We sell welding cells and their parts from a catalogue to small fabrication shops and training centres. They keep asking for a floor-standing, six-axis robot arm for arc welding, to go with the controller cabinet we already stock.

1. Volume: 500 arms a year.
2. It carries 12 kg at the tool flange, centred up to 100 mm ahead of the flange and 50 mm off its axis, in any pose, two shifts a day.
3. Reach is 1,579 mm from the vertical axis to the wrist centre.
4. Speeds are 120°/s on the three large axes, then 360, 360 and 450°/s at the wrist.
5. It swings at least 140° to either side.
6. It repeats a point within ±0.2 mm at the flange.
7. It weighs no more than 260 kg. Folded, it ships on an 800 x 1,200 mm pallet, under 1,600 mm high.
8. The foot fits a 480 mm square plate with four M16 anchors on a 360 mm square.
9. The tool face is ISO 9409-1-40-4-M6. A 6 kg wire feeder mounts near the elbow on four M8 screws, 50 x 90 mm apart.
10. The cabinet supplies 200 V three-phase. Spatter must not reach motor cables. Air and a 24 V signal are needed near the torch.
11. No axis may drop when power fails, and positions must survive unplugging.
12. Greasing must not mean opening a joint.
13. Cost to build is at most 15,000 euros, without the cabinet.
14. We have milling, turning, gear cutting, sheet metal, welding, plastics forming and moulding, and painting. Outside suppliers do die, sand and investment casting, forging, extrusion, heat treatment and grinding.

---

**What the stretched arm asks**

The worst static case is the arm level and stretched out. I split the reach into a 200 mm shoulder offset, an 800 mm upper arm, a 70 mm elbow offset and a 575 mm forearm: 200 + 800 + √(70² + 575²) = 1,579 mm.

The flange lies 100 mm beyond the wrist centre, so the tool's mass sits 1.58 m from the shoulder axis, J2: 12 x 9.81 x 1.58 = 186 N m. For the links I allow 34 kg at 0.35 m, 24 kg at 0.8 m, 10 kg at 1.15 m and 4 kg at 1.4 m, which makes 473 N m. The feeder adds 6 x 9.81 x 0.8 = 47 N m. J2 must hold about 706 N m.

At the wrist the tool's lever is √(200² + 50²) = 206 mm, or 24 N m on both J4 and J5. J6 sees 12 x 9.81 x 0.05 = 6 N m.

**A plain chain, without links or a balancer**

A parallel linkage could keep the elbow drive down at the shoulder. Its motor and reducer weigh 11.5 kg, so the linkage saves at most 11.5 x 9.81 x 0.8 = 90 N m, less the weight of its bars, and those bars would stop the forearm folding back over the shoulder for the pallet. The motor goes in the elbow, and J3 turns through 301°.

A 490 N m reducer on J2 would need a balancer for the missing 216 N m. A 980 N m reducer holds the load alone, with fewer moving parts.

**Keeping the centre of each joint open**

Cables outside the arm would meet spatter. A motor in line with its reducer would block the way inside. So J1 to J3 have hollow cycloidal reducers, each driven by a motor set to one side through a spur pair. A fixed tube carries the cables through each centre, with a lip seal holding back the grease. The tubes of J1 and J2 have a 40 mm bore for a bundle of 21.4 mm at most.

The spur pairs lie ahead of the reducers, which divides their play. On J1, 0.2 mm at the 82 mm pitch radius, divided by 32.54, is 0.13 mm at the flange, or ±0.06 mm. Gear flanks can therefore stay as hobbed and hardened. Only the bores are ground, which helps the cost.

**Six drives against their loads**

| Axis | Needed | Rated | Peak | Motor speed, limit |
|---|---|---|---|---|
| J1 | 460 N m | 490 | 1,225 | 2,670, 4,000 rpm |
| J2 | 706 | 723 | 2,000 | 3,010, 4,000 |
| J3 | 150 | 265 | 660 | 2,930, 4,500 |
| J4 | 24 | 33 | 98 | 4,780, 5,000 |
| J5 | 24 | 30 | 51 | 4,800, 5,000 |
| J6 | 6 | 12 | 34 | 3,750, 5,000 |

Weight puts no torque on J1. Its figure is for reaching 120°/s in half a second with about 110 kg m² stretched out. J3 lifts the tool, forearm and head: 9.81 x (12 x 0.78 + 10 x 0.35 + 4 x 0.6) = 150 N m. J2's rating is 6 N m x 4.1 x 36.75 x 0.8 = 723 N m. J1 and J2 use the same type of 1.4 kW motor and the same gears, for cost.

**Iron below the shoulder, aluminium beyond**

Weight below J2 costs that joint nothing, so the base is cast iron with 16 mm walls and the turret is ductile iron. The castings beyond are A356 aluminium.

The upper arm stands to one side of the forearm, so it is twisted as well as bent. Between its two cover openings it is a closed box, 148 x 82 mm with 12 mm walls. J2's peak of 2,000 N m gives 2,000,000 / 181,000 mm³ = 11 MPa of bending there. The twist, and the weaker open sections under the covers, are still to be tested.

At 500 a year, sand castings suit these shapes. A welded arm would still need its hubs milled, after stress relief. Castings need draft, cores that can be held through openings, and 3 mm of stock on most machined faces. The upper arm's core prints through the two cover openings, which later give access to screws and cables. The foundry heat-treats the aluminium to T6.

The flat covers of the arm and elbow are laser-cut, and the two hoods are vacuum-formed ABS. Steel sleeves in the hoods take the screws' clamping force.

**A wrist that cables can pass**

Driving J5 and J6 by shafts through the forearm would fill the bore of J4. Instead, J4 has a hollow 50:1 strain wave reducer behind a 37:59 gear stage. The J5 motor lies across the wrist housing and drives an 80:1 reducer in one arm of a fork, through a dry belt. The J6 motor sits in the head. The J6 leads pass through a hollow trunnion in the other arm.

The J5 reducer locates the head. The ball bearing on the trunnion floats, so the two don't fight when the head warms up.

**Twisting the harness**

Four clamps hold the main harness, each length untwisted at the middle of its axis's range. J1 turns ±165° over about 1 m, J2 ±105° over 0.6 m and J3 ±150.5° over 0.85 m. The worst is 150.5 / 0.85 = 177°/m, in cable rated for 360°/m. J4 winds a loose coil in the elbow, and J5 a spiral over the trunnion.

An air line and a 24 V lead end at the elbow, 0.65 m short of the flange. Two outside lines packed with the arm are to carry them on: a 6 mm air hose and an M8 lead of the same robot cable, each 2 m long, sleeved in silicone-coated glass fibre and strapped to the torch's hose. Besides the 0.65 m, J4 takes up 0.50 m (190° at a radius of 0.15 m), J5 0.24 m (140° at 0.1 m) and J6 0.28 m (320° at 0.05 m), 1.67 m in all. J4 and J6 together twist them by (190 + 320) / 2 = 255°/m. Four D cells behind the base's panel keep the encoder counts, also with the cabinet unplugged.

**Stops that give way first**

J1 and J2 meet steel pins in urethane tubes. At J2's peak the pin takes 2,000 / 0.15 = 13.3 kN, about 41 mm above its root: 13,300 x 41 / 785 mm³ = 700 MPa, under the 750 MPa yield of quenched and tempered 42CrMo4. With the stretched arm's 706 N m pushing the same way it is 940 MPa, a miss: before release the pin's neck and the bore of its tube must grow from 20 to 23 mm (620 MPa), and the lugs and sockets be worked out again. An overrun at full speed bends the pin, which is then replaced. J3 has a bolt in a urethane sleeve.

**Building and servicing it**

The J1 reducer goes on the base, then the turret, the J2 reducer and the upper arm. The elbow is built on the bench with its J3 and J4 drives and bolted on, followed by the forearm and wrist housing. The empty head slides into the fork and is screwed to its reducer through the bearing seat; only then does the J6 motor go in.

The harnesses are drawn in by their bare contacts, because not every plug passes the joints. J1 to J4 have grease inlets and outlets. Two tubes bring spent grease from J2 and J3 to holes in the arm's covers, clear of the cables.

**Check against the brief**

- Volume: the processes suit 500 a year; the shop hours they take are still to be worked out.
- 12 kg payload: to be tested. The static loads are within the rated torques, but J2 has only 2% in hand with the feeder on, and the link masses are estimates. They must be taken from the finished model; above 723 N m, J2 needs a stronger motor. Tilting loads on the reducers' bearings and life at two shifts a day are also open, to be calculated from the makers' ratings.
- Reach: met, 1,579 mm.
- Speeds: met. J4 and J5 run within 5% of their motors' limit.
- Swing: met, ±165°.
- Repeatability: to be tested.
- Mass: met by estimate, 230 kg; to be weighed.
- Pallet: met, folded to about 720 x 480 x 1,400 mm, or 1,544 mm high with a 144 mm pallet.
- Foot: met, 430 mm across, on the 360 mm anchor square.
- Tool face and feeder screws: met, with four M6 on a 40 mm circle, a 25 mm pilot and a 6 mm pin hole, and four M8 at 50 x 90 mm on the elbow.
- Supply: open. The motors take 200 V, but the buyer must confirm that the cabinet has a servo amplifier for each axis and also feeds the 90 V brakes, the 5 V encoders and the 24 V signal.
- Spatter on motor cables: missed until the two hoods are aluminium. All motor cables run inside, but some lie behind ABS that spatter could set alight.
- Air and 24 V near the torch: missed as drawn, 0.65 m short. The two sleeved lines must be added, 2 m long where 1.67 m is needed. How their loop hangs is to be tested with a torch.
- Power failure: all six motors have brakes and battery-backed encoders; holding is to be tested.
- Greasing: met for J1 to J4, though the shoulder hood must come off to reach the inlets of J1 and J2. J5 and J6 have no grease ports; whether their first filling lasts is to be tested, and if it doesn't, both need ports.
- Cost: not costed; parts and labour must be priced against the 15,000 euros before release. The common J1 and J2 motor and gears, unground gear flanks, sand castings and flat covers serve it.

Weak spots I accept: J4 to J6 have software limits only. Motor shafts and reducer flanges are made to order, which ties us to their suppliers. Rims of counterbores and recesses in the castings need deburring by hand. Replacing a harness means feeding it contact by contact. Stray spatter can mark the ABS hoods. That it could also set them alight I don't accept, and here the design misses: before release both must become aluminium sheet, which takes more work than forming and adds a little to J2's load. Folded sheet can't follow the formed rounds, the lip over the eyebolt or the screw recesses of the elbow hood. Flat faces, bends, welded seams and flanges for the screws have to be worked out, clear of the motors and cables. The model still has the ABS hoods and the 20 mm pin necks, and it lacks the two outside lines from the elbow.

design.py (build123d, millimetres) builds the pieces and their assembly, and ends with product, the parts list, where each made piece names the folder of its shop programs. Its other words: bodies: what moves as one, the first standing still; joins: how the copies of a body hold; joints: a tree, each at 0 in the pose drawn; couples: gears, screws, belts and cables; cables: drawn only; order: each copy with the way it comes from, and how far; show: about six seconds of the product at work; stands: false if it is held, hung or bolted down; mounted: what a wall, door or bench holds; yearly: how many are made in a year; spec: the ratings, loads, sizes and flows of such a product; drives: what moves each axis; tools: tool points with their payload; unit: two parts of one bought reducer or screw. Part 1 of 5:

FILE: design.py
"""Six-axis floor-mounted arc-welding robot: 12 kg payload, 1579 mm reach, folded over backwards."""

from functools import cache
from math import acos, cos, pi, radians, sin, tan
from typing import NamedTuple

from build123d import *


X, Y, Z = Vector(1, 0, 0), Vector(0, 1, 0), Vector(0, 0, 1)

# ---------------------------------------------------------------- axes and links
J1_HEIGHT = 223  # output face of the J1 reducer
SHOULDER_OFFSET, SHOULDER_HEIGHT = 200, 410
ARM_LENGTH, ELBOW_OFFSET, FOREARM_LENGTH, FLANGE_DISTANCE = 800, 70, 575, 100
ARM_LEAN, FOREARM_DIP, WRIST_BEND = 5, 38, 84
ARM_INNER, ARM_OUTER = -137, -220  # the upper arm's two faces, along Y
J1_RANGE, J2_RANGE, J3_RANGE = [-165, 165], [-120 - ARM_LEAN, 90 - ARM_LEAN], [-295, 6]

# ---------------------------------------------------------------- shop standards
DRAFT, STOCK = 1.2, 3  # sand castings
PLAY, PRESS = 0.04, 0.04  # on the diameter: off a pilot, on the J4 cable tube or a stop pin
CASE_PLAY = 0.15  # off the wide pilots of the reducers
JOURNAL_PLAY, SEAT_FIT = 0.01, 0.012  # g5 journal of a floating bearing, N7 seat in aluminium
ZERO_SLOT = (3, 2)  # wide, deep: at an axis's zero a 3 mm gauge blade enters the slots on both sides of the joint
BACKLASH = 0.05  # of the module, off each gear
PITCH = {3: 0.5, 4: 0.7, 5: 0.8, 6: 1, 8: 1.25, 10: 1.5, 16: 2}
CLEARANCE = {3: 3.4, 4: 4.5, 5: 5.5, 6: 6.6, 8: 9, 10: 11, 16: 18}
CAP_HEAD = {3: (5.5, 2.5), 4: (7, 3), 5: (8.5, 4), 6: (10, 5), 8: (13, 6), 10: (16, 8)}  # ISO 4762: head, key
BUTTON_HEAD = {4: (7.6, 2.2, 2.5), 5: (9.5, 2.75, 3), 6: (10.5, 3.3, 4), 8: (14, 4.4, 5)}  # ISO 7380: head, height, key
KEYWAY_DEPTH = {3: 1.4, 5: 2.3, 6: 2.8}  # DIN 6885, in the hub
DRILL_POINT = 140
EDGE_BREAK = 0.3  # round milled faces, and at tapped and reamed mouths; it is cut but not drawn
DOWEL_SEAT = 8  # how deep a dowel is pressed in
DIAMOND_PRESS = 0.02  # a p6 shank in an H7 hole
DIAMOND_LAND, DIAMOND_PLAY = 1, 0.025  # a pin beside a pilot or a round dowel is relieved, so that their distance may be off (0.075 at 6 mm)


class Holes(NamedTuple):
    """Drilled holes that start at points on a face whose normal is out."""
    name: str
    points: list
    out: Vector
    d: float
    depth: float
    kind: str = "plain"  # plain, tapped or reamed
    through: bool = False
    sink: tuple = ()  # counterbore or spot face: diameter, height above the points

    @property
    def drill(self):
        """Diameter and full-size depth of the drilled hole."""
        if self.kind == "tapped":
            return self.d - PITCH[self.d], self.depth + 2 * PITCH[self.d]
        return (round(self.d - 0.2, 1), self.depth + 0.8) if self.kind == "reamed" else (self.d, self.depth)


class Bore(NamedTuple):
    """A round seat below a point on a face. cast: the hole that is there before; proud: stock above the face."""
    name: str
    at: Vector
    out: Vector
    d: float
    depth: float
    cast: float = 0
    lead: float = 0.5
    proud: float = 0
    through: bool = False


class Land(NamedTuple):
    """A machined face about a point: a rectangle (size along the next two axes) or, if round, a ring (outside, inside)."""
    name: str
    at: Vector
    out: Vector
    size: tuple
    stock: float = STOCK
    round: bool = False
    corner: float = 25


class Slot(NamedTuple):
    """A zero slot that runs from a point on a face."""
    name: str
    at: Vector
    out: Vector
    run: Vector


class Turned(NamedTuple):
    """A round piece along Z from start: steps of (diameter, length), outside and inside."""
    outside: tuple
    inside: tuple = ()
    start: float = 0
    edge: float = 0.3


class Teeth(NamedTuple):
    module: float
    count: int

    @property
    def tip(self):
        return self.module * (self.count + 2)


class Motor(NamedTuple):
    """A flange servomotor: face on z = 0, shaft toward -Z."""
    frame: float
    pilot: float
    bolt_circle: float
    screw: int
    flange: float
    stator: float
    brake: float
    encoder: float
    shaft: float
    shoulder: float
    shaft_end: float
    key: int
    end_screw: int
    socket: float
    tapped: bool = False


class Reducer(NamedTuple):
    """A hollow two-stage cycloidal reducer: output face on z = 0, input toward +Z."""
    collar: float
    flange: float
    flange_from: float
    flange_to: float
    body: float
    length: float
    case_circle: float
    case_screw: int
    case_angles: tuple
    output_circle: float
    output_screw: int
    pilot: float
    hollow: float
    hub: float
    hub_pilot: float
    hub_circle: float
    hub_screw: int
    hub_face: float
    ratio: float
    drain: tuple
    zero_slots: tuple  # angles on the case and on the output


def polar(radius, angle, z=0):
    return Vector(radius * cos(radians(angle)), radius * sin(radians(angle)), z)


def face_plane(at, out):
    """The plane of a face that looks along a main axis; its X is the next axis."""
    out = Vector(out)
    return Plane(Vector(at), x_dir=Y if abs(out.X) > 0.9 else (Z - out * out.Z) if abs(out.Y) > 0.9 else X, z_dir=out)


def circle_of(at, out, diameter, angles):
    """Points on a bolt circle."""
    return [face_plane(at, out).from_local_coords(polar(diameter / 2, a)) for a in angles]


def shifted(points, by):
    return [Vector(p) + by for p in points]


def centres(a, b):
    return a.module * (a.count + b.count) / 2


# ---------------------------------------------------------------- bought drives; motor shafts and reducer flanges are made to order
MAIN_MOTOR = Motor(130, 110, 145, 8, 12, 115, 35, 40, 19, 10, 52, 6, 6, 24)
ELBOW_MOTOR = Motor(80, 70, 90, 6, 8, 80, 28, 28, 16, 6, 28, 5, 6, 16)
WRIST_MOTOR = Motor(58, 40, 63, 4, 7, 52, 22, 22, 9, 9, 22, 3, 3, 12)
BELT_MOTOR = WRIST_MOTOR._replace(tapped=True)
FLANGE_MOTOR = Motor(40, 30, 46, 4, 5, 62, 24, 20, 8, 12, 28, 3, 3, 12)
ENCODER_SOCKET = 8  # smaller than any power socket, so that the plugs can't be swapped
J1_REDUCER = Reducer(224, 234, 5, 25, 176, 66, 208, 8, (-105, -92, -65, -39, -13, 13, 39, 128, 141, 160), 124, 10, 84, 46, 80, 56, 68, 5, 76, 32.54, (62, -39), (90, 90))
J2_REDUCER = Reducer(206, 248, 12, 29, 200, 66, 231, 10, tuple(22.5 * k for k in range(16)), 124, 10, 84, 46, 80, 56, 68, 5, 76, 36.75, (37, -63), (56, 56))
J3_REDUCER = Reducer(159, 186, 11, 48, 150, 57, 172, 6, tuple(range(-13, 270, 30)), 104, 8, 68, 35, 62, 42, 52, 4, 61, 36.57, (3, -51), (62, 242))
J2_JACK_ANGLES, J3_JACK_ANGLES = (-101, 79), (-118, -73, -43)
OUTPUT_ANGLES = [a + b for a in (0, 120, 240) for b in (-19, 0, 19)]
OUTPUT_DOWEL, OUTPUT_DOWEL_ANGLE, PILOT_HEIGHT = 8, 180, 4
CORD, DRAIN_O_RING = 2, 6  # O-rings, squeezed by a fifth
# Hard stops, 2 to 4 degrees past the ranges. The J1 and J2 pins bear their drives' peak elastically (13 kN, 700 MPa on J2). An overrun at
# full speed (210 and 143 J) bends them some 12 degrees at 24 kN, which lugs and sockets bear at about 105 MPa; a bent pin is replaced.
STOP_SOCKET, STOP_DEPTH, STOP_BOSS, STOP_NECK, STOP_LENGTH, STOP_SLEEVE, LUG_HALF = 28, 45, 50, 20, 50, 32, 12
STOP_PIN = Turned(((STOP_SOCKET + PRESS, STOP_DEPTH), (STOP_NECK + 2, 1), (STOP_NECK, STOP_LENGTH - 1)), start=-STOP_DEPTH, edge=1)
STOP_THREAD, STOP_SHANK, J3_STOP_SLEEVE, J3_STOP_LENGTH = 16, 20, 28, 38

# ---------------------------------------------------------------- clamps of the main harness: rubber-lined P-clips, DIN 3016-1
BASE_CLAMP_BORE, ARM_CLAMP_BORE = 20, 15  # inside the liner, for all the leads and for those that go on past J2
CLAMP_BAND, CLAMP_WIDTH, LINER_THICK, LINER_WIDTH, CLAMP_TAB = 0.8, 12, 2.5, 15, 11
CLAMP_SPACER, CLAMP_POST, POST_THREAD = (5.3, 10, 20), 60, 14


def clamp_centre(bore):
    """Where the bundle lies, from the foot of the clamp's screw hole."""
    radius = bore / 2 + LINER_THICK + CLAMP_BAND
    return Vector(0, -radius - CLAMP_TAB, radius)


# ---------------------------------------------------------------- gears
# Every spur stage lies ahead of a precision reducer, which divides its play and pitch error to under 0.3 arcmin at the joint.
# The flanks stay as hobbed and hardened; only the bores are ground.
CENTRE_TEETH, INPUT_TEETH = Teeth(2, 82), Teeth(2, 20)
J3_CENTRE_TEETH, J3_INPUT_TEETH = Teeth(1.5, 96), Teeth(1.5, 24)
J4_TEETH, MOTOR_TEETH = Teeth(1, 59), Teeth(1, 37)
MAIN_CENTRES = centres(CENTRE_TEETH, INPUT_TEETH)
MAIN_MOTOR_FACE = 149  # above the reducer's output face

CENTRE_GEAR = Turned(((CENTRE_TEETH.tip, 12),), ((J1_REDUCER.hub_pilot, 12),), edge=0.5)
J3_CENTRE_GEAR = Turned(((J3_CENTRE_TEETH.tip, 10),), ((J3_REDUCER.hub_pilot, 10),), edge=0.5)
INPUT_GEAR = Turned(((32, 49), (INPUT_TEETH.tip, 15)), ((MAIN_MOTOR.shaft, 42.5), (26, 21.5)), edge=0.5)
J3_INPUT_GEAR = Turned(((28, 20), (J3_INPUT_TEETH.tip, 13)), ((ELBOW_MOTOR.shaft, 22.5), (21, 10.5)), edge=0.5)
MOTOR_PINION = Turned(((16, 5), (MOTOR_TEETH.tip, 8.5)), ((WRIST_MOTOR.shaft, 13.5),))
J4_HUB_PILOT, J4_GEAR_LENGTH, J4_GEAR_WEB = 33, 62, 6
J4_GEAR = Turned(((J4_TEETH.tip, 8), (53, J4_GEAR_LENGTH - 8)), ((47, J4_GEAR_LENGTH - J4_GEAR_WEB), (J4_HUB_PILOT, J4_GEAR_WEB)), edge=0.5)


def clearance_holes(name, points, out, screw, grip, sink=()):
    return Holes(name, points, out, CLEARANCE[screw], grip, through=True, sink=sink)


def hub_holes(r, thickness):
    return clearance_holes("hub screws", circle_of((0, 0, thickness), Z, r.hub_circle, range(0, 360, 60)), Z, r.hub_screw, thickness)


CENTRE_GEAR_HOLES, J3_CENTRE_GEAR_HOLES = hub_holes(J1_REDUCER, 12), hub_holes(J3_REDUCER, 10)

# ---------------------------------------------------------------- where the joints lie
SHOULDER = Vector(-SHOULDER_OFFSET, 0, SHOULDER_HEIGHT)
J1_SEAT = Plane((0, 0, J1_HEIGHT))
J2_SEAT = face_plane(SHOULDER + Y * ARM_INNER, Y)
J3_SEAT = face_plane(Y * ARM_INNER, Y)  # in the elbow housing
ARM_HUBS = [face_plane((0, ARM_INNER, s), Y) for s in (0, ARM_LENGTH)]  # in the upper arm
J4_AXIS = -Z * ELBOW_OFFSET  # in the elbow housing
WORLD = Location()
ARM = Pos(SHOULDER) * Rot(0, ARM_LEAN, 0)
ELBOW = ARM * Pos(0, 0, ARM_LENGTH) * Rot(0, FOREARM_DIP - ARM_LEAN, 0)
FORE = ELBOW * Pos(J4_AXIS)
WRIST = FORE * Pos(FOREARM_LENGTH, 0, 0)
HEAD = WRIST * Rot(0, 90 + WRIST_BEND, 0)


def output_seat(r, seat, grip):
    """What a link needs to be bolted to a reducer's output: pilot bore, screws, dowel."""
    at, out = seat.origin, seat.z_dir
    return (
        Bore("reducer pilot", at, out, r.pilot, grip + 2, cast=r.pilot - 2 * STOCK, through=True),
        clearance_holes("output screws", circle_of(at - out * grip, out, r.output_circle, OUTPUT_ANGLES), -out, r.output_screw, grip, (CAP_HEAD[r.output_screw][0] + 2, 2)),
        Holes("output dowel", circle_of(at, out, r.output_circle, [OUTPUT_DOWEL_ANGLE]), out, OUTPUT_DOWEL, DOWEL_SEAT, "reamed"),
    )


def stop_socket(at, out):
    return Bore("stop pin socket", at, out, STOP_SOCKET, STOP_DEPTH)


def motor_threads(m, at, out, depth, through=False):
    return Holes("motor screws", circle_of(at, out, m.bolt_circle, range(45, 360, 90)), out, m.screw, depth, "tapped", through)


def motor_seat(m, at, out, wall, thread, through=False, cast=True):
    """Pilot bore and four tapped holes for a flange motor."""
    return Bore("motor pilot", at, out, m.pilot, wall, cast=(m.pilot - 2 * STOCK) * cast, through=through), motor_threads(m, at, out, thread, through)


# ---------------------------------------------------------------- base
FOOT, FOOT_THICK, ANCHOR_SPACING = 215, 22, 180
FOOT_HALF = [(-FOOT, FOOT, 14), (-66, FOOT, 4), (-58, 200, 4), (58, 200, 4), (66, FOOT, 4), (FOOT - 3, FOOT, 14), (FOOT - 3, 98, 12), (190, 88, 8)]
BASE_LOW_R, BASE_TOP_R, BASE_SHOULDER, BASE_TOP, BASE_BACK = 176, 150, 208, 220, 100
BASE_RIBS = [(0, 135, 212, 135), (0, 225, 212, 135), (80, 90, 203, 150), (80, -90, 203, 150)]  # from x, direction, reach, height
BASE_WALL, BASE_CEILING = 16, 201
PANEL_CENTRE, PANEL_SIZE, PANEL_WINDOW, PANEL_THICK = Vector(BASE_BACK, 0, 112), (256, 136), (216, 100), 5
PANEL_SCREWS = [PANEL_CENTRE + (0, y, z) for y in (-119, 0, 119) for z in (-59, 59)]
STOP_CIRCLE, STOP_HOLE_ANGLES = 266, range(-150, 180, 24)
J1_PILOT, J1_OUTPUT_SCREWS, J1_DOWEL = output_seat(J1_REDUCER, J1_SEAT, 20)
CORNERS = [(1, 1), (-1, 1), (-1, -1), (1, -1)]
ANCHORS = clearance_holes("floor bolts", [(a * ANCHOR_SPACING, b * ANCHOR_SPACING, FOOT_THICK - 2) for a, b in CORNERS], Z, 16, FOOT_THICK - 2, (34, 2))
TRANSPORT_HOLES = Holes("transport holes", [(a * x, b * y, FOOT_THICK) for a, b in CORNERS for x, y in ((180, 150), (140, 195))], Z, 10, FOOT_THICK, "tapped", True)
J1_STOP_R = 138
J1_STOP = stop_socket(Vector(-J1_STOP_R, 0, BASE_TOP), Z)
J1_UNDERSIDE = J1_HEIGHT - J1_OUTPUT_SCREWS.depth
J1_OUTLET_AT = Vector(142, J1_REDUCER.drain[1], 210)  # on the back of the stop ring
J1_DRAIN = Holes("grease outlet", [J1_OUTLET_AT], X, 10, 10, "tapped", sink=(16, 7))
J1_DRAIN_WAYS = [
    Holes("grease way", [(*J1_REDUCER.drain, J1_HEIGHT)], Z, 6, J1_HEIGHT - J1_OUTLET_AT.Z),
    Holes("grease way", [J1_OUTLET_AT], X, 8, J1_OUTLET_AT.X - J1_REDUCER.drain[0] + 2),
]
BASE_CLAMP = Holes("harness clamp", [(-35, -78, J1_UNDERSIDE)], -Z, 5, 10, "tapped", sink=(18, 2))
BASE_CUTS = [
    Land("sole", Vector(), -Z, (2 * FOOT + 20, 2 * FOOT + 20)),
    Land("reducer face", J1_SEAT.origin, Z, (2 * BASE_TOP_R + 10, 60), round=True),
    Land("stop ring", Z * BASE_TOP, Z, (340, 238), J1_HEIGHT - BASE_TOP, round=True),
    Land("panel face", PANEL_CENTRE, X, (PANEL_SIZE[0] + 24, PANEL_SIZE[1] + 14), 7),
    J1_PILOT, J1_OUTPUT_SCREWS, J1_DOWEL, J1_DRAIN, *J1_DRAIN_WAYS, J1_STOP, BASE_CLAMP, ANCHORS, TRANSPORT_HOLES,
    Holes("stop holes", circle_of(Z * BASE_TOP, Z, STOP_CIRCLE, STOP_HOLE_ANGLES), Z, 10, 12, "tapped"),
    Holes("mastering holes", [(-203, y, FOOT_THICK) for y in (-84, -60, 42)], Z, 10, FOOT_THICK, "tapped", True),
    Holes("panel screws", PANEL_SCREWS, X, 5, 14, "tapped", True),
]

# connector panel, in its own plane: X across, Y up
SOCKET_SPOTS, SOCKET_CUT, SOCKET_HOLES = [(-86, 0), (-18, 0)], (35, 65), (32, 83)  # size 10B bulkhead housings
LEVER_WIDTH, BRIDGE_SPOT = 57, 14.5
BATTERY_SPOT, BATTERY_CUT, BATTERY_EARS = (68, 9), (75, 75), [(-43, 25), (-43, -25), (0, -43)]
CELL, CELL_LENGTH, CELL_PITCH = 33, 61, 35  # IEC R20
AIR_SPOT, EARTH_SPOT, FUSE_SPOT, FUSE_THREAD = (50, -40), (86, -40), (29, -38), 12
SOCKET_SCREWS = Holes("socket screws", [(x + a * SOCKET_HOLES[0] / 2, y + b * SOCKET_HOLES[1] / 2, PANEL_THICK) for x, y in SOCKET_SPOTS for a, b in CORNERS], Z, 4, PANEL_THICK, "tapped", True)
BATTERY_SCREWS = Holes("battery box screws", [(BATTERY_SPOT[0] + x, BATTERY_SPOT[1] + y, PANEL_THICK) for x, y in BATTERY_EARS], Z, 4, PANEL_THICK, "tapped", True)
EARTH_SCREW = Holes("earth screw", [(*EARTH_SPOT, PANEL_THICK)], Z, 5, PANEL_THICK, "tapped", True)
AIR_INLET = Holes("air inlet", [(*AIR_SPOT, PANEL_THICK)], Z, 6, PANEL_THICK, "tapped", True)
PANEL_CUTS = [SOCKET_SCREWS, BATTERY_SCREWS, EARTH_SCREW, AIR_INLET]

# ---------------------------------------------------------------- turret
DRUM_R, DRUM_TOP, DRUM_BOTTOM = 118, 371, J1_HEIGHT + J1_REDUCER.flange_to
DRUM_CEILING = 358
TAIL_R, TAIL_HALF, TAIL_TOP, TAIL_BOTTOM, TAIL_CIRCLE = 198, 116, 360, 326, 350
RING_R, RING_BACK, RING_FRONT, NOSE_R = 131, -24, -65, 124
NOSE_FACE = ARM_INNER + J2_REDUCER.flange_to
J2_CHAMBER_FLOOR = -40
TABLE = J1_HEIGHT + MAIN_MOTOR_FACE
J1_MOTOR_ANGLE, J2_MOTOR_ANGLE = 90, 12  # about each reducer's axis
J1_MOTOR_AT = J1_SEAT.from_local_coords(polar(MAIN_CENTRES, J1_MOTOR_ANGLE, MAIN_MOTOR_FACE))
J2_MOTOR_AT = J2_SEAT.from_local_coords(polar(MAIN_CENTRES, J2_MOTOR_ANGLE, MAIN_MOTOR_FACE))
J2_STOP_R, J2_LUG_ANGLES, J2_BUFFER_ANGLE = 150, (73, -163), -30
MAIN_SEAL, J3_SEAL, TUBE_SEAL = (45, 62, 8), (34, 47, 7), (24, 35, 7)  # DIN 3760
J1_CASE_SCREWS = clearance_holes("reducer screws", circle_of(Z * (DRUM_BOTTOM + 66), Z, J1_REDUCER.case_circle, J1_REDUCER.case_angles), Z, 8, 66, (14, 65))
TAIL_HOLES = Holes("tail holes", circle_of(Z * (TAIL_TOP - 3), Z, TAIL_CIRCLE, (-33, -11, 11, 33)), Z, 10, 20, "tapped", sink=(26, 3))
TOP_EYE_HOLE = Holes("eyebolt", [SHOULDER + (-17, -48, 174)], Z, 10, 19, "tapped", sink=(26, 4))
TRAY_SCREWS = Holes("tray screws", [(84, 46, TABLE), (-84, 46, TABLE), (-132, 76, TABLE), (-175, 46, TABLE)], Z, 5, 9, "tapped")
TURRET_CLAMP = Holes("harness clamp", [(-84, 100, TABLE)], Z, 5, 13, "tapped")  # between the two motors
J1_MOTOR_PILOT, J1_MOTOR_SCREWS = motor_seat(MAIN_MOTOR, J1_MOTOR_AT, Z, TABLE - DRUM_CEILING + 1, 17, cast=False)
TURRET_NIPPLES = [
    Holes("J1 grease inlet", [(45, -40, DRUM_TOP - 2)], Z, 6, DRUM_TOP - 2 - DRUM_CEILING, "tapped", True, (12, 2)),
    Holes("J2 grease inlet", [SHOULDER + (-65, RING_BACK - 1, -10)], Y, 6, RING_BACK - 1 - J2_CHAMBER_FLOOR, "tapped", True, (12, 1)),
]
J1_VENT = Holes("J1 vent", [(-5, -60, DRUM_TOP - 2)], Z, 6, DRUM_TOP - 2 - DRUM_CEILING, "tapped", True, (12, 2))
J1_SEAL_SEAT = Bore("J1 seal", Z * (DRUM_TOP - 2), Z, MAIN_SEAL[1], MAIN_SEAL[2], cast=44)
J2_SEAL_SEAT = Bore("J2 seal", SHOULDER + Y * (J2_CHAMBER_FLOOR + 1), -Y, MAIN_SEAL[1], MAIN_SEAL[2], cast=44, proud=1)
TURRET_CUTS = [
    Land("J1 reducer face", Z * DRUM_BOTTOM, -Z, (2 * DRUM_R + 14, 150), 6, round=True),
    Bore("J1 reducer seat", Z * DRUM_BOTTOM, -Z, J1_REDUCER.body, 44, cast=J1_REDUCER.body - 2 * STOCK, lead=1, through=True),
    Land("motor table", Vector(-55, 110, TABLE), Z, (350, 160), 6),
    J1_MOTOR_PILOT, J1_MOTOR_SCREWS,
    Bore("J1 seal recess", J1_SEAL_SEAT.at + Z * 10, Z, 68, 10, cast=44, lead=0),
    Bore("J1 tube way", J1_SEAL_SEAT.at, Z, 50, DRUM_TOP - 2 - DRUM_CEILING, cast=44, lead=0, through=True),
    J1_SEAL_SEAT, J1_CASE_SCREWS, TAIL_HOLES, TOP_EYE_HOLE, TRAY_SCREWS, TURRET_CLAMP, J1_VENT, *TURRET_NIPPLES,
    Land("J2 reducer face", SHOULDER + Y * NOSE_FACE, -Y, (2 * NOSE_R + 4, 150), round=True),
    Bore("J2 reducer seat", SHOULDER + Y * NOSE_FACE, -Y, J2_REDUCER.body, 40, cast=J2_REDUCER.body - 2 * STOCK, lead=1),
    Bore("J2 tube way", J2_SEAL_SEAT.at, -Y, 50, RING_BACK - J2_CHAMBER_FLOOR - 1, cast=44, lead=0, proud=1, through=True),
    J2_SEAL_SEAT,
    Holes("J2 reducer screws", circle_of(SHOULDER + Y * NOSE_FACE, Y, J2_REDUCER.case_circle, J2_REDUCER.case_angles), -Y, 10, 21, "tapped"),
    Land("J2 motor face", J2_MOTOR_AT, Y, (150, 170)),
    *motor_seat(MAIN_MOTOR, J2_MOTOR_AT, Y, 8, 16),
]

# ---------------------------------------------------------------- shoulder hood and its tray
HOOD_WALL, HOOD_DRAFT, HOOD_EDGE = 2.5, 4, 20
HOOD_SLEEVE, ELBOW_HOOD_SLEEVE = (6.4, 8.5, 14, 1), (4.1, 5, 8.5, 0.6)  # bore, body, flange and its thickness: the screws clamp steel, not ABS
HOOD_BOTTOM, HOOD_LEFT, HOOD_RIGHT, HOOD_BACK, HOOD_FRONT, HOOD_CHEEK, HOOD_STEP = 374, -296, 112, 250, -33, -96, -40
HOOD_LEAN = tan(radians(HOOD_DRAFT))
HOOD_FACETS = [  # a point and the outward normal of each
    ((HOOD_LEFT, 0, HOOD_BOTTOM), (-1, 0, HOOD_LEAN)),
    ((HOOD_RIGHT, 0, HOOD_BOTTOM), (1, 0, HOOD_LEAN)),
    ((0, HOOD_BACK, HOOD_BOTTOM), (0, 1, HOOD_LEAN)),
    ((0, HOOD_CHEEK, HOOD_BOTTOM), (0, -1, 0.055)),
    ((36, -92, HOOD_BOTTOM), (0.55, -0.83, 0.055)),
    ((0, -82, 630), (0, -0.87, 0.5)),
    ((-268, 0, 626), (-0.6, 0, 0.8)),
    ((88, 0, 716), (0.18, 0, 1)),
]
HOOD_NOOK = [((HOOD_STEP, 0, HOOD_BOTTOM), (1, 0, -0.055)), ((0, HOOD_FRONT, HOOD_BOTTOM), (0, 1, -0.055))]
HOOD_BROW = [  # the raised lip over the eyebolt
    ((-288, 0, HOOD_BOTTOM), (-1, 0, HOOD_LEAN)), ((-110, 0, HOOD_BOTTOM), (1, 0, HOOD_LEAN)),
    ((0, -50, HOOD_BOTTOM), (0, -1, 0.055)), ((0, -8, 660), (0, 1, 0.5)), ((-270, 0, 614), (-0.78, 0, 0.63)), ((0, 0, 662), Z),
]
HOOD_CUTOUT = [(-320, 340), (8, 340), (8, 425, 12), (-45, 500, 12), (-100, 588, 12), (-160, 622, 12), (-226, 622, 12), (-253, 594, 12), (-253, 552), (-320, 536)]
HOOD_CUT_DEPTH = -8
TRAY_THICK, TRAY_FRONT, TAB_WIDTH, TAB_HEIGHT, HOOD_SCREW_HEIGHT = 2.5, 36, 30, 32, 396
TRAY_TABS = [(HOOD_LEFT, 205, 180), (HOOD_RIGHT, 205, 0), (HOOD_RIGHT, 110, 0), (-100, HOOD_BACK, 90)]  # on the hood's rim; the way out
TRAY_INSET = 12


def hood_screw(x, y, way):
    point = Vector(x, y, HOOD_SCREW_HEIGHT) - polar((HOOD_SCREW_HEIGHT - HOOD_BOTTOM) * HOOD_LEAN, way)
    return Holes("hood screw", [point], polar(1, way, HOOD_LEAN).normalized(), HOOD_SLEEVE[1] + 1, HOOD_WALL, through=True)


HOOD_SCREWS = [hood_screw(*tab) for tab in TRAY_TABS]
CLINCH_SHANK = 8.7  # self-clinching nut M6
TRAY_CUTS = [Holes("clinch nut", shifted(h.points, -h.out * HOOD_WALL), h.out, CLINCH_SHANK, TRAY_THICK, through=True) for h in HOOD_SCREWS]

# ---------------------------------------------------------------- upper arm: Z from J2 to J3
ARM_HALF, ARM_HUB_R, ARM_EDGE, COVER_THICK = 74, 99, 12, 3
ARM_WALL, ARM_RIM, ARM_FLOOR = 12, 8, 15  # the box, the walls round the cover openings, the hubs
LOWER_COVER_BOSS, UPPER_COVER_BOSS = 28, 20
LOWER_COVER_END, LOWER_COVER_KNEE, LOWER_COVER_HALF, UPPER_COVER_END = 226, 171, 79, 610
LOWER_COVER_SCREWS = [(0, -81)] + [(side * w, s) for w, s in ((82, 32), (82, 118), (70, 194)) for side in (-1, 1)]
UPPER_COVER_SCREWS = [(side * w, s) for w, s in ((59, 633), (59, 723), (40, 843)) for side in (-1, 1)]
LOWER_GREASE_HOLE, UPPER_GREASE_HOLE = ((r.drain[1], s + r.drain[0], d) for r, s, d in ((J2_REDUCER, 0, 14), (J3_REDUCER, ARM_LENGTH, 12)))  # across, along, diameter
COVER_SEAT = ARM_OUTER + COVER_THICK
J3_STOP_R, J3_BUFFER_ANGLE, J3_LUG_ANGLES = 117, 218, (135, 164)
J2_PILOT, J2_OUTPUT_SCREWS, J2_DOWEL = output_seat(J2_REDUCER, ARM_HUBS[0], ARM_FLOOR)
J3_PILOT, J3_OUTPUT_SCREWS, J3_DOWEL = output_seat(J3_REDUCER, ARM_HUBS[1], ARM_FLOOR)
J2_STOP = stop_socket(ARM_HUBS[0].from_local_coords(polar(J2_STOP_R, J2_BUFFER_ANGLE)), Y)
J3_STOP = Holes("stop buffer", [ARM_HUBS[1].from_local_coords(polar(J3_STOP_R, J3_BUFFER_ANGLE))], Y, STOP_THREAD, STOP_SHANK + 3, "tapped")
OUTLET_TUBE_LENGTH = ARM_INNER - ARM_FLOOR - COVER_SEAT  # brings spent grease past the harness to the hole in the cover
ARM_VENTS = Holes("grease outlets", [(w, ARM_INNER - ARM_FLOOR, s) for w, s, _ in (LOWER_GREASE_HOLE, UPPER_GREASE_HOLE)], -Y, 6, ARM_FLOOR, "tapped", True, (9, 2))
ARM_CLAMPS = Holes("harness clamps", [(30, ARM_INNER - ARM_FLOOR, s) for s in (85, 680)], -Y, 5, 10, "tapped", sink=(16, 2))  # clamp and guide
ARM_EARTH = Holes("earth screw", [(30, ARM_INNER - ARM_FLOOR, 188)], -Y, 5, 10, "tapped", sink=(26, 2))
ARM_CUTS = [
    Land("J2 hub", ARM_HUBS[0].origin + Z * 25, Y, (270, 220)),
    Land("J3 hub", ARM_HUBS[1].origin + (-10, 0, -15), Y, (200, 190)),
    Land("lower cover seat", Vector(0, COVER_SEAT, LOWER_COVER_END - 170), -Y, (340, 260)),
    Land("upper cover seat", Vector(0, COVER_SEAT, UPPER_COVER_END + 140), -Y, (280, 230)),
    J2_PILOT, J2_OUTPUT_SCREWS, J2_DOWEL, J3_PILOT, J3_OUTPUT_SCREWS, J3_DOWEL, J2_STOP, J3_STOP, ARM_VENTS, ARM_CLAMPS, ARM_EARTH,
    Holes("lower cover screws", [(w, COVER_SEAT, s) for w, s in LOWER_COVER_SCREWS], -Y, 8, 16, "tapped"),
    Holes("upper cover screws", [(w, COVER_SEAT, s) for w, s in UPPER_COVER_SCREWS], -Y, 6, 12, "tapped"),
]

# ---------------------------------------------------------------- elbow housing: J3 along Y, X toward the wrist
ELBOW_NEAR, ELBOW_FAR, ELBOW_REAR, ELBOW_FRONT, ELBOW_PARTING = -72, 106, -139, 98, 30
ELBOW_TOP, ELBOW_BOTTOM, ELBOW_KNEE, ELBOW_CHIN = 120, -157, -90, 24  # the rear face slopes by the chin angle below the knee
ELBOW_SIDE = [(-143, ELBOW_TOP, 10), (-143, ELBOW_KNEE + 8, 20), (-110, ELBOW_BOTTOM, 25), (103, ELBOW_BOTTOM, 10), (103, 76, 10), (82, 76, 12), (57, 97, 10), (57, ELBOW_TOP, 10)]
ELBOW_ROOM = [(-130, 111, 8), (-130, -92, 15), (-105, -149, 18), (85, -149, 8), (85, 62, 8), (49, 92, 18), (49, 111, 8)]
ELBOW_WINDOW = [(-124, 105, 12), (-124, -85, 15), (-98, -140, 12), (78, -140, 12), (78, 56, 12), (40, 86, 10), (40, 105, 10)]
SIDE_COVER = [(-138, 117, 8), (-138, -88, 18), (-108, -154, 24), (96, -154, 8), (96, 73, 8), (80, 73, 12), (54, 95, 10), (54, 117, 8)]
SIDE_COVER_SCREWS, SIDE_COVER_THICK = [(-120, 111), (35, 111), (87, 20), (87, -100), (30, -147), (-90, -147), (-131, -45), (-131, 50)], 2
J3_FACE, J3_CHAMBER_FLOOR, J3_MOTOR_FACE, J3_MOTOR_ANGLE = ARM_INNER + J3_REDUCER.flange_to, -59, -38, -54
J3_MOTOR_AT = J3_SEAT.from_local_coords(polar(centres(J3_CENTRE_TEETH, J3_INPUT_TEETH), J3_MOTOR_ANGLE, J3_MOTOR_FACE - ARM_INNER))
BUMP_AT, BUMP_R, BUMP_FACE, CHEEK_FACE = (-79, 57), 42, -87, -84
ELBOW_HOOD_NEAR, ELBOW_HOOD_FAR, ELBOW_HOOD_EDGE, ELBOW_HOOD_WALL, SCALLOP_R = -42, 94, 16, 2, 14
ELBOW_HOOD_FACETS = [
    ((ELBOW_REAR, ELBOW_HOOD_NEAR, 0), (-0.42, -1, 0)),
    ((ELBOW_REAR, ELBOW_HOOD_FAR, 0), (-0.2, 1, 0)),
    ((ELBOW_REAR, 0, 116), (-0.12, 0, 1)),
    ((ELBOW_REAR, 0, -143), (-0.4, 0, -1)),
    ((-176, 0, 0), (-1, 0.08, -0.02)),
]
ELBOW_HOOD_SCREWS = Holes("hood screws", [(ELBOW_REAR - ELBOW_HOOD_WALL, y, z) for y in (ELBOW_HOOD_NEAR + 6, ELBOW_HOOD_FAR - 6) for z in (84, 0, -74)], -X, ELBOW_HOOD_SLEEVE[1] + 0.3, ELBOW_HOOD_WALL, through=True)
CHIN = Plane((ELBOW_REAR, 0, ELBOW_KNEE), x_dir=Y, z_dir=(-cos(radians(ELBOW_CHIN)), 0, -sin(radians(ELBOW_CHIN))))
J3_SEAL_SEAT = Bore("J3 seal", Y * (J3_CHAMBER_FLOOR + 1), -Y, J3_SEAL[1], J3_SEAL[2], cast=32, proud=1)
NIPPLE_AT, NIPPLE_BOSS = Vector(-91, BUMP_FACE - 1, 57), 26
J3_NIPPLE = Holes("J3 grease inlet", [NIPPLE_AT], -Y, 6, 9, "tapped", True, (16, 2))
AIR_OUTLET = Holes("air outlet", [(54, -57, 102)], X, 6, 6, "tapped", True, (11, 2))
USER_SOCKET = Holes("user socket", [(54, 70, 102)], X, 8, 6, "tapped", True, (13, 3))
FEEDER_PAD, HOSE_PAD, PAD_STOCK = Vector(-5, -5, -162), Vector(-84, -5, 128), 4  # the first lies on top when the robot works
ELBOW_PADS = [(-101, -66, 105, HOSE_PAD.Z + PAD_STOCK), (-46, -22, 105, 125), (-109, -83, -161, -138), (-46, 36, FEEDER_PAD.Z - PAD_STOCK, -138)]  # as cast: from and to in X, in Z
FEEDER_HOLES = Holes("wire feeder screws", [FEEDER_PAD + (a * 25, b * 45, 0) for a, b in CORNERS], -Z, 8, 12, "tapped")
HOSE_HOLES = Holes("hose support screws", [HOSE_PAD + Y * y for y in (-50, 50)], Z, 6, 10, "tapped")
# bracket between the main harness and the wrist harness, in its own plane: X along J3, Z toward the wrist
BRACKET_PLANE = face_plane(X * -73, X)
BRACKET_THICK, BRACKET_FOOT, BRACKET_END, BRACKET_SIDES, BRACKET_TOE, BRACKET_SCREW_AT = 3, -45, 77, (-58, -8), 42, 34
COUPLING_SPOTS = {"J5": [(34, -21), (34, -45)], "J6": [(62, -45), (62, -21)]}  # power, encoder
BRACKET_CLAMP_REACH = 25
BRACKET_CLAMP = Holes("harness clamp", [(0, BRACKET_CLAMP_REACH - ELBOW_OFFSET, 0)], -Z, 4, BRACKET_THICK, "tapped", True)
POST_SPOT = (-6, -22)  # of the main harness's last clamp
BRACKET_SCREWS = Holes("bracket screws", [BRACKET_PLANE.from_local_coords((BRACKET_FOOT, z, BRACKET_SCREW_AT)) for z in (-48, -22)], Y, 4, 8, "tapped", sink=(18, 2))
BRACKET_FOOT_HOLES = clearance_holes("foot screws", [BRACKET_PLANE.to_local_coords(p) for p in BRACKET_SCREWS.points], -X, 4, BRACKET_THICK)
J4_UNIT_SPOTS = [(y, z) for y in (-59, 96) for z in (-144, 58)] + [(96, -85), (-59, -2)]
J4_DOWEL_SPOTS = [(75, -147), (-42, 65)]
ELBOW_CUTS = [
    Land("side cover face", Vector(-20, ELBOW_FAR, -15), Y, (320, 270)),
    Land("J3 motor face", J3_MOTOR_AT, Y, (96, 96)),
    *motor_seat(ELBOW_MOTOR, J3_MOTOR_AT, Y, 8, 14),
    Holes("side cover screws", [(x, ELBOW_FAR, z) for x, z in SIDE_COVER_SCREWS], Y, 4, 8, "tapped"),
    Land("J3 reducer face", Y * J3_FACE, -Y, (204, 110), round=True),
    Bore("J3 reducer seat", Y * J3_FACE, -Y, J3_REDUCER.body, 27, cast=J3_REDUCER.body - 2 * STOCK),
    Bore("J3 tube way", J3_SEAL_SEAT.at, -Y, 38, 12, cast=32, lead=0, proud=1, through=True),
    J3_SEAL_SEAT, J3_NIPPLE,
    Holes("J3 reducer screws", circle_of(Y * J3_FACE, Y, J3_REDUCER.case_circle, J3_REDUCER.case_angles), -Y, 6, 15, "tapped"),
    Land("J4 unit face", Vector(ELBOW_FRONT, 10, -40), X, (220, 260), 5),
    Holes("J4 unit screws", [(ELBOW_FRONT, y, z) for y, z in J4_UNIT_SPOTS], X, 6, 15.5, "tapped"),
    Holes("J4 unit dowels", [(ELBOW_FRONT, y, z) for y, z in J4_DOWEL_SPOTS], X, 6, DOWEL_SEAT, "reamed"),
    AIR_OUTLET, USER_SOCKET, BRACKET_SCREWS,
    Land("wire feeder pad", FEEDER_PAD, -Z, (110, 160), PAD_STOCK), FEEDER_HOLES,
    Land("hose support pad", HOSE_PAD, Z, (60, 160), PAD_STOCK), HOSE_HOLES,
    Land("hood face", Vector(ELBOW_REAR, 10, 15), -X, (220, 240), 4),
    Holes("hood screws", shifted(ELBOW_HOOD_SCREWS.points, X * ELBOW_HOOD_WALL), -X, 4, 9, "tapped", True),
]

# ---------------------------------------------------------------- J4 gear unit: Z along J4 from the elbow's front face
J4_UNIT = FORE * face_plane(X * ELBOW_FRONT, X).location
PLATE_THICK, CASE_FLANGE, CASE_FLOOR, CASE_TOP, NOSE_END, J4_NOSE_R = 10, 20, 48, 57, 82, 45
J4_FLANGE_OUTLINE, J4_CASE_R = [(-72, -85, 10), (106, -85, 10), (106, 144, 10), (-72, 144, 10)], 81
J4_MOTOR_ANGLE = 10
J4_MOTOR_AT = polar(centres(J4_TEETH, MOTOR_TEETH), J4_MOTOR_ANGLE)
# the hollow strain wave reducer on the case's nose
J4_BODY, J4_PILOT, J4_CASE_CIRCLE, J4_OUTPUT, J4_HUB_CIRCLE, J4_TUBE_SEAT, J4_WAVE_RATIO = 86, 64, 76, 70, 40, 25, 50
J4_HUB_FACE, J4_TUBE_END, J4_CASE_END, J4_OUTPUT_FACE = 76, 76, 126, 134
J4_GEAR_AT = J4_HUB_FACE - J4_GEAR_LENGTH


def on_unit(spots, z):
    return [(y, height + ELBOW_OFFSET, z) for y, height in spots]


J4_UNIT_SCREWS = clearance_holes("unit screws", on_unit(J4_UNIT_SPOTS, CASE_FLANGE - 2), Z, 6, CASE_FLANGE - 2 - PLATE_THICK, (12, 2))
J4_GEAR_HOLES = clearance_holes("hub screws", circle_of(Z * J4_GEAR_LENGTH, Z, J4_HUB_CIRCLE, range(0, 360, 60)), Z, 3, J4_GEAR_WEB)
J4_CASE_HOLES = clearance_holes("reducer screws", circle_of(Z * NOSE_END, Z, J4_CASE_CIRCLE, range(0, 360, 45)), Z, 5, NOSE_END - CASE_FLOOR)
FOREARM_ANGLES, FOREARM_CIRCLE = range(45, 360, 45), 42
J4_GREASE = Holes("grease inlet and outlet", [polar(64, a, CASE_TOP - 2) for a in (30, -90)], Z, 6, CASE_TOP - 3 - CASE_FLOOR, "tapped", True, (12, 2))
CORD_GROOVE, J4_CASE_O_RING = (3, 0.8 * CORD), 154
J4_PLATE_CUTS = [
    Bore("motor pilot", J4_MOTOR_AT + Z * PLATE_THICK, Z, WRIST_MOTOR.pilot, PLATE_THICK, through=True),
    motor_threads(WRIST_MOTOR, J4_MOTOR_AT, -Z, 6.2),
    Bore("tube way", Z * PLATE_THICK, Z, 28, PLATE_THICK, lead=0, through=True),
    Bore("tube seal", Z * PLATE_THICK, Z, TUBE_SEAL[1], TUBE_SEAL[2]),
    clearance_holes("unit screws", on_unit(J4_UNIT_SPOTS, PLATE_THICK), Z, 6, PLATE_THICK),
    Holes("unit dowels", on_unit(J4_DOWEL_SPOTS, PLATE_THICK), Z, 6, PLATE_THICK, "reamed", True),
]
J4_CASE_CUTS = [
    Land("joint face", Vector(12, 30, PLATE_THICK), -Z, (215, 255)),
    Bore("screw seat", Z * (CASE_FLOOR - 2), -Z, 2 * J4_NOSE_R + 4, 2, cast=J4_PILOT - 2 * STOCK, lead=0),
    Land("reducer face", Z * NOSE_END, Z, (2 * J4_NOSE_R + 20, 40), round=True),
    Bore("reducer pilot", Z * NOSE_END, Z, J4_PILOT, NOSE_END - CASE_FLOOR, cast=J4_PILOT - 2 * STOCK, through=True),
    J4_CASE_HOLES,
    Slot("zero slot", Vector(62, 0, CASE_TOP), Z, X * 8),
    Holes("unit dowels", on_unit(J4_DOWEL_SPOTS, PLATE_THICK), -Z, 6, CASE_FLANGE - PLATE_THICK, "reamed", True),
    J4_UNIT_SCREWS, J4_GREASE,
]

# ---------------------------------------------------------------- cable tubes
TUBE_FLANGE, TUBE_PILOT, TUBE_SCREW = 3, 20, 4
TUBE_RIM, TUBE_CIRCLE = 23, 12  # flange and bolt circle, over the reducer's hollow
TUBE_START = -PILOT_HEIGHT - TUBE_FLANGE


def cable_tube(r, seal, bore, length):
    """A flange that is screwed to the reducer's output over an O-ring, a sliding pilot, and a land for the lip seal."""
    return Turned(((r.hollow + TUBE_RIM, TUBE_FLANGE), (r.hollow - PLAY, TUBE_PILOT), (seal[0], length - TUBE_FLANGE - TUBE_PILOT)), ((bore, length),), TUBE_START, 0.4)


def tube_screws(r):
    return clearance_holes("flange screws", circle_of(Z * TUBE_START, Z, r.hollow + TUBE_CIRCLE, range(45, 360, 90)), -Z, TUBE_SCREW, TUBE_FLANGE)


J1_TUBE, J2_TUBE, J3_TUBE = cable_tube(J1_REDUCER, MAIN_SEAL, 40, 159), cable_tube(J2_REDUCER, MAIN_SEAL, 40, 123), cable_tube(J3_REDUCER, J3_SEAL, 29, 101)
J4_TUBE = Turned(((TUBE_SEAL[0], J4_TUBE_END - 13), (J4_TUBE_SEAT + PRESS, 15)), ((20, J4_TUBE_END + 2),), -2, 0.4)  # pressed in, with the output's face on the anvil

# ---------------------------------------------------------------- forearm, in the J4 unit's frame
FOREARM_START, FOREARM_END, FOREARM_R, FOREARM_FLARE = 66, 162, 53, 112
FOREARM_SIZE = (134, 110)
WRIST_SCREW_SPOTS, WRIST_DOWEL_SPOTS = [(a * 26, b * 36) for a, b in CORNERS], [(52, 0), (-52, 0)]
FOREARM_SCREWS = clearance_holes("reducer screws", circle_of(Z * (J4_OUTPUT_FACE + 10), Z, FOREARM_CIRCLE, FOREARM_ANGLES), Z, 6, 10)
FOREARM_CUTS = [
    Land("wrist face", Z * FOREARM_END, Z, (160, 135)),
    Bore("screw recess", Z * FOREARM_END, Z, 68, FOREARM_END - J4_OUTPUT_FACE - 10, lead=0),
    Bore("cable way", Z * (J4_OUTPUT_FACE + 10), Z, 24, 14, lead=0, through=True),
    FOREARM_SCREWS,
    Holes("reducer dowel", [polar(FOREARM_CIRCLE / 2, 0, J4_OUTPUT_FACE)], -Z, 6, 10, "reamed", True),
    Holes("wrist screws", [(x, y, FOREARM_END) for x, y in WRIST_SCREW_SPOTS], Z, 6, 16, "tapped"),
    Holes("wrist dowels", [(x, y, FOREARM_END) for x, y in WRIST_DOWEL_SPOTS], Z, 6, DOWEL_SEAT, "reamed"),
    Bore("reducer pilot", Z * (J4_OUTPUT_FACE - 4), -Z, 70, 4),
    Slot("zero slot", Vector(J4_NOSE_R, 0, FOREARM_START), -Z, X * 10),
]

# ---------------------------------------------------------------- wrist housing: J5 along Y, X away from the elbow
WRIST_START = ELBOW_FRONT + FOREARM_END - FOREARM_LENGTH
WRIST_HALF, WRIST_NOSE_R, WRIST_TAPER, WRIST_SIDE, WRIST_COVER = 52, 43, (-135, -100), 66, 7
FORK_HALF, FORK_ROOT = 41, -110
FORK_FLOOR, J5_MOTOR_FACE, WRIST_REAR_WALL, WRIST_CABLE_WAY = 48, -35, 12, 40
# a sealed flat strain wave reducer in the near arm of the fork carries and locates the head; a dry belt drives it
J5_FLANGE, J5_PILOT, J5_CASE_CIRCLE, J5_OUTPUT, J5_OUTPUT_CIRCLE, J5_RATIO = 75, 60, 68, 44, 34, 80
J5_OUTPUT_FACE, J5_FLANGE_TO, J5_CASE_END, J5_CASE_ANGLES = 37, 58, 60, range(15, 360, 30)
BELT_PITCH, BELT_LENGTH, BELT_WIDTH, BELT_BACK, BELT_TAKE_UP, PULLEY_TEETH = 3, 420, 6, 1.3, 1.5, 30  # 3GT

PULLEY_R, PULLEY_FROM, PULLEY_WIDTH, PULLEY_SEAT = PULLEY_TEETH * BELT_PITCH / pi / 2 - 0.38, J5_CASE_END + 0.5, BELT_WIDTH + 3, 5
J5_MOTOR_AT = Vector((PULLEY_TEETH * BELT_PITCH - BELT_LENGTH) / 2, J5_MOTOR_FACE, 0)
# a hollow trunnion in the far arm carries the head's floating 6809 bearing; the J6 leads lie coiled over it
J5_BEARING, J5_BEARING_AT, TRUNNION_PILOT, TRUNNION_FLANGE, TRUNNION_CIRCLE, COIL_ROOM = (45, 58, 7), 32, 48, 3, 57, 68
J5_BEARING_FLOAT = 0.5  # from the inner ring to the trunnion's shoulder, which keeps the bearing in a warm head
TRUNNION_SHOULDER, TRUNNION_END = J5_BEARING_AT + J5_BEARING[2] + J5_BEARING_FLOAT, FORK_FLOOR + TRUNNION_FLANGE
J5_TRUNNION = Turned(((J5_BEARING[0] - JOURNAL_PLAY, TRUNNION_SHOULDER - J5_BEARING_AT), (TRUNNION_PILOT - PLAY, FORK_FLOOR - TRUNNION_SHOULDER), (COIL_ROOM - 2, TRUNNION_FLANGE)),
                     ((40, TRUNNION_END - J5_BEARING_AT),), J5_BEARING_AT, 0.5)
TRUNNION_SCREWS = clearance_holes("fork screws", circle_of(Z * TRUNNION_END, Z, TRUNNION_CIRCLE, range(45, 360, 90)), Z, 4, TRUNNION_FLANGE)
LEAD_CLIP, CLIP_FOOT, CLIP_REACH, CLIP_HEIGHT = Holes("lead clip", [(-100, FORK_FLOOR, 12)], Y, 4, FORK_FLOOR - FORK_HALF, "tapped", True, (14, 2)), 6, 14, 12
WRIST_COVER_SPOTS = [(x, z) for x in (-299, -216, -135) for z in (-41, 41)]
TOP_PLATE_AT, TOP_PLATE_SIZE, TOP_PLATE_SCREWS = Vector(-135, 0, WRIST_HALF), (40, 60, 2), (-20, 20)


def cover_screws(side):
    return clearance_holes("cover screws", [(x, side * (WRIST_SIDE + 2.5), z) for x, z in WRIST_COVER_SPOTS], Y * side, 5, 2.5, (10, WRIST_COVER - 2.5))


WRIST_SCREWS = clearance_holes("forearm screws", [(WRIST_START + WRIST_REAR_WALL, y, z) for y, z in WRIST_SCREW_SPOTS], X, 6, WRIST_REAR_WALL)
ACCESS_HOLES = Holes("driver ways", [(FORK_ROOT, y, z) for y, z in WRIST_SCREW_SPOTS], X, 12, 8, through=True)
J5_MOTOR_SCREWS = Holes("motor screws", circle_of((J5_MOTOR_AT.X, -FORK_FLOOR, 0), Y, BELT_MOTOR.bolt_circle, range(45, 360, 90)), -Y,
                        BELT_MOTOR.screw + 2 * BELT_TAKE_UP, FORK_FLOOR + J5_MOTOR_FACE, through=True)  # the motor slides in these to tension the belt
WRIST_CUTS = [
    *(Land("cover face", Vector(-138, side * WRIST_SIDE, 0), Y * side, (130, 390)) for side in (-1, 1)),
    Bore("reducer room", Y * -WRIST_SIDE, -Y, J5_FLANGE + 1, WRIST_SIDE - FORK_FLOOR, lead=0),
    Bore("reducer pilot", Y * -FORK_FLOOR, -Y, J5_PILOT, FORK_FLOOR - FORK_HALF, through=True),
    Holes("reducer screws", circle_of(Y * -FORK_FLOOR, Y, J5_CASE_CIRCLE, J5_CASE_ANGLES), -Y, 3, FORK_FLOOR - FORK_HALF, "tapped", True),
    Bore("pulley room", Vector(J5_MOTOR_AT.X, -WRIST_SIDE, 0), -Y, 80, WRIST_SIDE - FORK_FLOOR, lead=0),
    Bore("motor way", Vector(J5_MOTOR_AT.X, -FORK_FLOOR, 0), -Y, BELT_MOTOR.pilot + 2 * BELT_TAKE_UP, J5_MOTOR_SCREWS.depth + 2, through=True),
    Bore("coil room", Y * WRIST_SIDE, Y, COIL_ROOM + 1, WRIST_SIDE - FORK_FLOOR, lead=0),
    Bore("trunnion pilot", Y * FORK_FLOOR, Y, TRUNNION_PILOT, FORK_FLOOR - FORK_HALF, through=True),
    Holes("trunnion screws", circle_of(Y * FORK_FLOOR, Y, TRUNNION_CIRCLE, range(45, 360, 90)), Y, 4, FORK_FLOOR - FORK_HALF, "tapped", True),
    LEAD_CLIP,
    Slot("zero slot", Vector(WRIST_NOSE_R + 0.5, FORK_HALF - 2, 0), X, Y * 12),
    Land("J5 motor face", J5_MOTOR_AT, Y, (68, 87), 2),
    J5_MOTOR_SCREWS,
    *(Holes("cover screws", [(x, side * WRIST_SIDE, z) for x, z in WRIST_COVER_SPOTS], Y * side, 5, 11, "tapped") for side in (-1, 1)),
    Land("forearm face", X * WRIST_START, -X, (165, 135), 4),
    Bore("cable way", X * WRIST_START, -X, WRIST_CABLE_WAY, WRIST_REAR_WALL, lead=0, through=True),
    clearance_holes("forearm screws", shifted(WRIST_SCREWS.points, -X * WRIST_REAR_WALL), -X, 6, WRIST_REAR_WALL),
    Holes("forearm dowels", [(WRIST_START, y, z) for y, z in WRIST_DOWEL_SPOTS], -X, 6, 8.5, "reamed"),
    ACCESS_HOLES,
    Land("wear plate seat", TOP_PLATE_AT, Z, (56, 76), 2, corner=10),
    Holes("wear plate screws", [TOP_PLATE_AT + Y * y for y in TOP_PLATE_SCREWS], Z, 4, 7, "tapped", True),
]
GEAR_COVER_CUTS, CABLE_COVER_CUTS = (
    [holes, holes._replace(name="rear cover screws", points=holes.points[:2], depth=0, sink=(13, holes.sink[1]))] for holes in map(cover_screws, (-1, 1)))
WRIST_COVER_EDGE, BELT_POCKET_HALF, BELT_POCKET_DEPTH = 4, 21, 4.8

# ---------------------------------------------------------------- wrist head: Z along J6, toward the flange
HEAD_SIZE, HEAD_FRONT, HEAD_REAR, CAP_END = (92, 79), 47, -38, -100
HEAD_BORE, J6_MOTOR_FACE, HEAD_SIDE, HEAD_WEB, CAP_GRIP = 58, 36, 39, 7, 32
J6_SQUARE, J6_BODY, J6_FLANGE_TO, J6_CASE_TO, J6_OUTPUT_TO, J6_PILOT, J6_RATIO = 78, 77, 54, 76, 88, 56, 50
J6_CASE_O_RING = 60
J6_SCREW_SPOTS, CAP_SCREW_SPOTS = [(a * 32.5, b * 32.5) for a, b in CORNERS], [(35, 0), (-35, 0)]
J5_OUTPUT_ANGLES = range(45, 360, 45)  # the eighth place takes the dowel
J5_OUTPUT_HOLES = clearance_holes("output screws", circle_of(Y * -J5_OUTPUT_FACE, -Y, J5_OUTPUT_CIRCLE, J5_OUTPUT_ANGLES), -Y, 5, HEAD_WEB)
J5_DOWEL = Holes("output dowel", circle_of(Y * -J5_OUTPUT_FACE, -Y, J5_OUTPUT_CIRCLE, [0]), -Y, 4, HEAD_WEB, "reamed", True)
J5_DOWEL_SEAT, FLANGE_DOWEL_SEAT = 6.5, 6  # what stands out of the head passes between the arms of the fork
CAP_SCREWS = clearance_holes("cap screws", [(x, y, HEAD_REAR - CAP_GRIP) for x, y in CAP_SCREW_SPOTS], -Z, 4, CAP_GRIP, (8, HEAD_REAR - CAP_GRIP - CAP_END))
GUIDE_PIN = Holes("guide pin", [(-44.5, -25, 41)], -X, 5.98, 10, "reamed", sink=(10, 1))
HEAD_CUTS = [
    Land("reducer face", Z * HEAD_FRONT, Z, (120, 100)),
    Bore("reducer pilot", Z * HEAD_FRONT, Z, J6_PILOT, 2, lead=0.3),
    *motor_seat(FLANGE_MOTOR, Z * (HEAD_FRONT - 2), Z, HEAD_FRONT - 2 - J6_MOTOR_FACE, HEAD_FRONT - 2 - J6_MOTOR_FACE, through=True, cast=False),
    Holes("reducer screws", [(x, y, HEAD_FRONT) for x, y in J6_SCREW_SPOTS], Z, 5, 11, "tapped"),
    Holes("cap screws", [(x, y, HEAD_REAR) for x, y in CAP_SCREW_SPOTS], -Z, 4, 10, "tapped"),
    Land("cap face", Z * HEAD_REAR, -Z, (120, 100)),
    Bore("motor room", Z * HEAD_REAR, -Z, HEAD_BORE, J6_MOTOR_FACE - HEAD_REAR, lead=0),
    *(Land("side", out * HEAD_SIDE, out, (110, 130), 1) for out in (-Y, Y)),
    Bore("output pilot", Y * -HEAD_SIDE, -Y, J5_OUTPUT, HEAD_SIDE - J5_OUTPUT_FACE, lead=0.3),
    Bore("screw way", Y * HEAD_SIDE, Y, J5_OUTPUT, HEAD_SIDE + J5_OUTPUT_FACE - HEAD_WEB, lead=0),
    Bore("cable way", Y * HEAD_SIDE, Y, J5_BEARING[1] - 4, 20, cast=J5_OUTPUT, lead=0),
    Bore("J5 bearing", Y * HEAD_SIDE, Y, J5_BEARING[1] - SEAT_FIT, HEAD_SIDE - J5_BEARING_AT, cast=J5_OUTPUT),
    J5_OUTPUT_HOLES, J5_DOWEL,
    Slot("zero slot", Vector(0, HEAD_SIDE, HEAD_FRONT + 2), Y, Z * -12),
    GUIDE_PIN,
]
CAP_WALL, CAP_EDGE, CAP_RIM = 4, 12, HEAD_REAR + 2
CAP_CUTS = [Land("joint face", Z * HEAD_REAR, Z, (120, 100), 2), CAP_SCREWS]

# tool flange: ISO 9409-1-40-4-M6
TOOL_FLANGE = Turned(((30 - PLAY, 3), (50, FLANGE_DISTANCE - J6_OUTPUT_TO)), ((6, 9), (25, 6)), J6_OUTPUT_TO - 3, 0.5)
FLANGE_SCREWS = clearance_holes("output screws", circle_of(Z * (FLANGE_DISTANCE - 10), Z, 16, range(45, 360, 90)), Z, 4, 5, (7.5, 4))
TOOL_FLANGE_CUTS = [
    FLANGE_SCREWS,
    Holes("tool screws", circle_of(Z * FLANGE_DISTANCE, Z, 40, range(45, 360, 90)), Z, 6, FLANGE_DISTANCE - J6_OUTPUT_TO, "tapped", True),
    Holes("tool dowel", [polar(20, 0, FLANGE_DISTANCE)], Z, 6, FLANGE_DISTANCE - J6_OUTPUT_TO, "reamed", True),
]


# ================================================================ features
def outline(corners):
    """A polygon from (x, y) or (x, y, corner radius)."""
    points = [c[:2] for c in corners]
    if sum(a[0] * b[1] - a[1] * b[0] for a, b in zip(points, points[1:] + points[:1])) < 0:
        points.reverse()
    with BuildSketch() as sketch:
        Polygon(*points, align=None)
        for x, y, *radius in corners:
            if radius:
                fillet(sketch.vertices().sort_by_distance((x, y, 0))[0], radius[0])
    return sketch.sketch


def panel(x0, x1, y0, y1, *radius):
    return outline([(x0, y0, *radius), (x1, y0, *radius), (x1, y1, *radius), (x0, y1, *radius)])


def disc(x, y, radius):
    with BuildSketch() as sketch:
        with Locations((x, y)):
            Circle(radius)
    return sketch.sketch
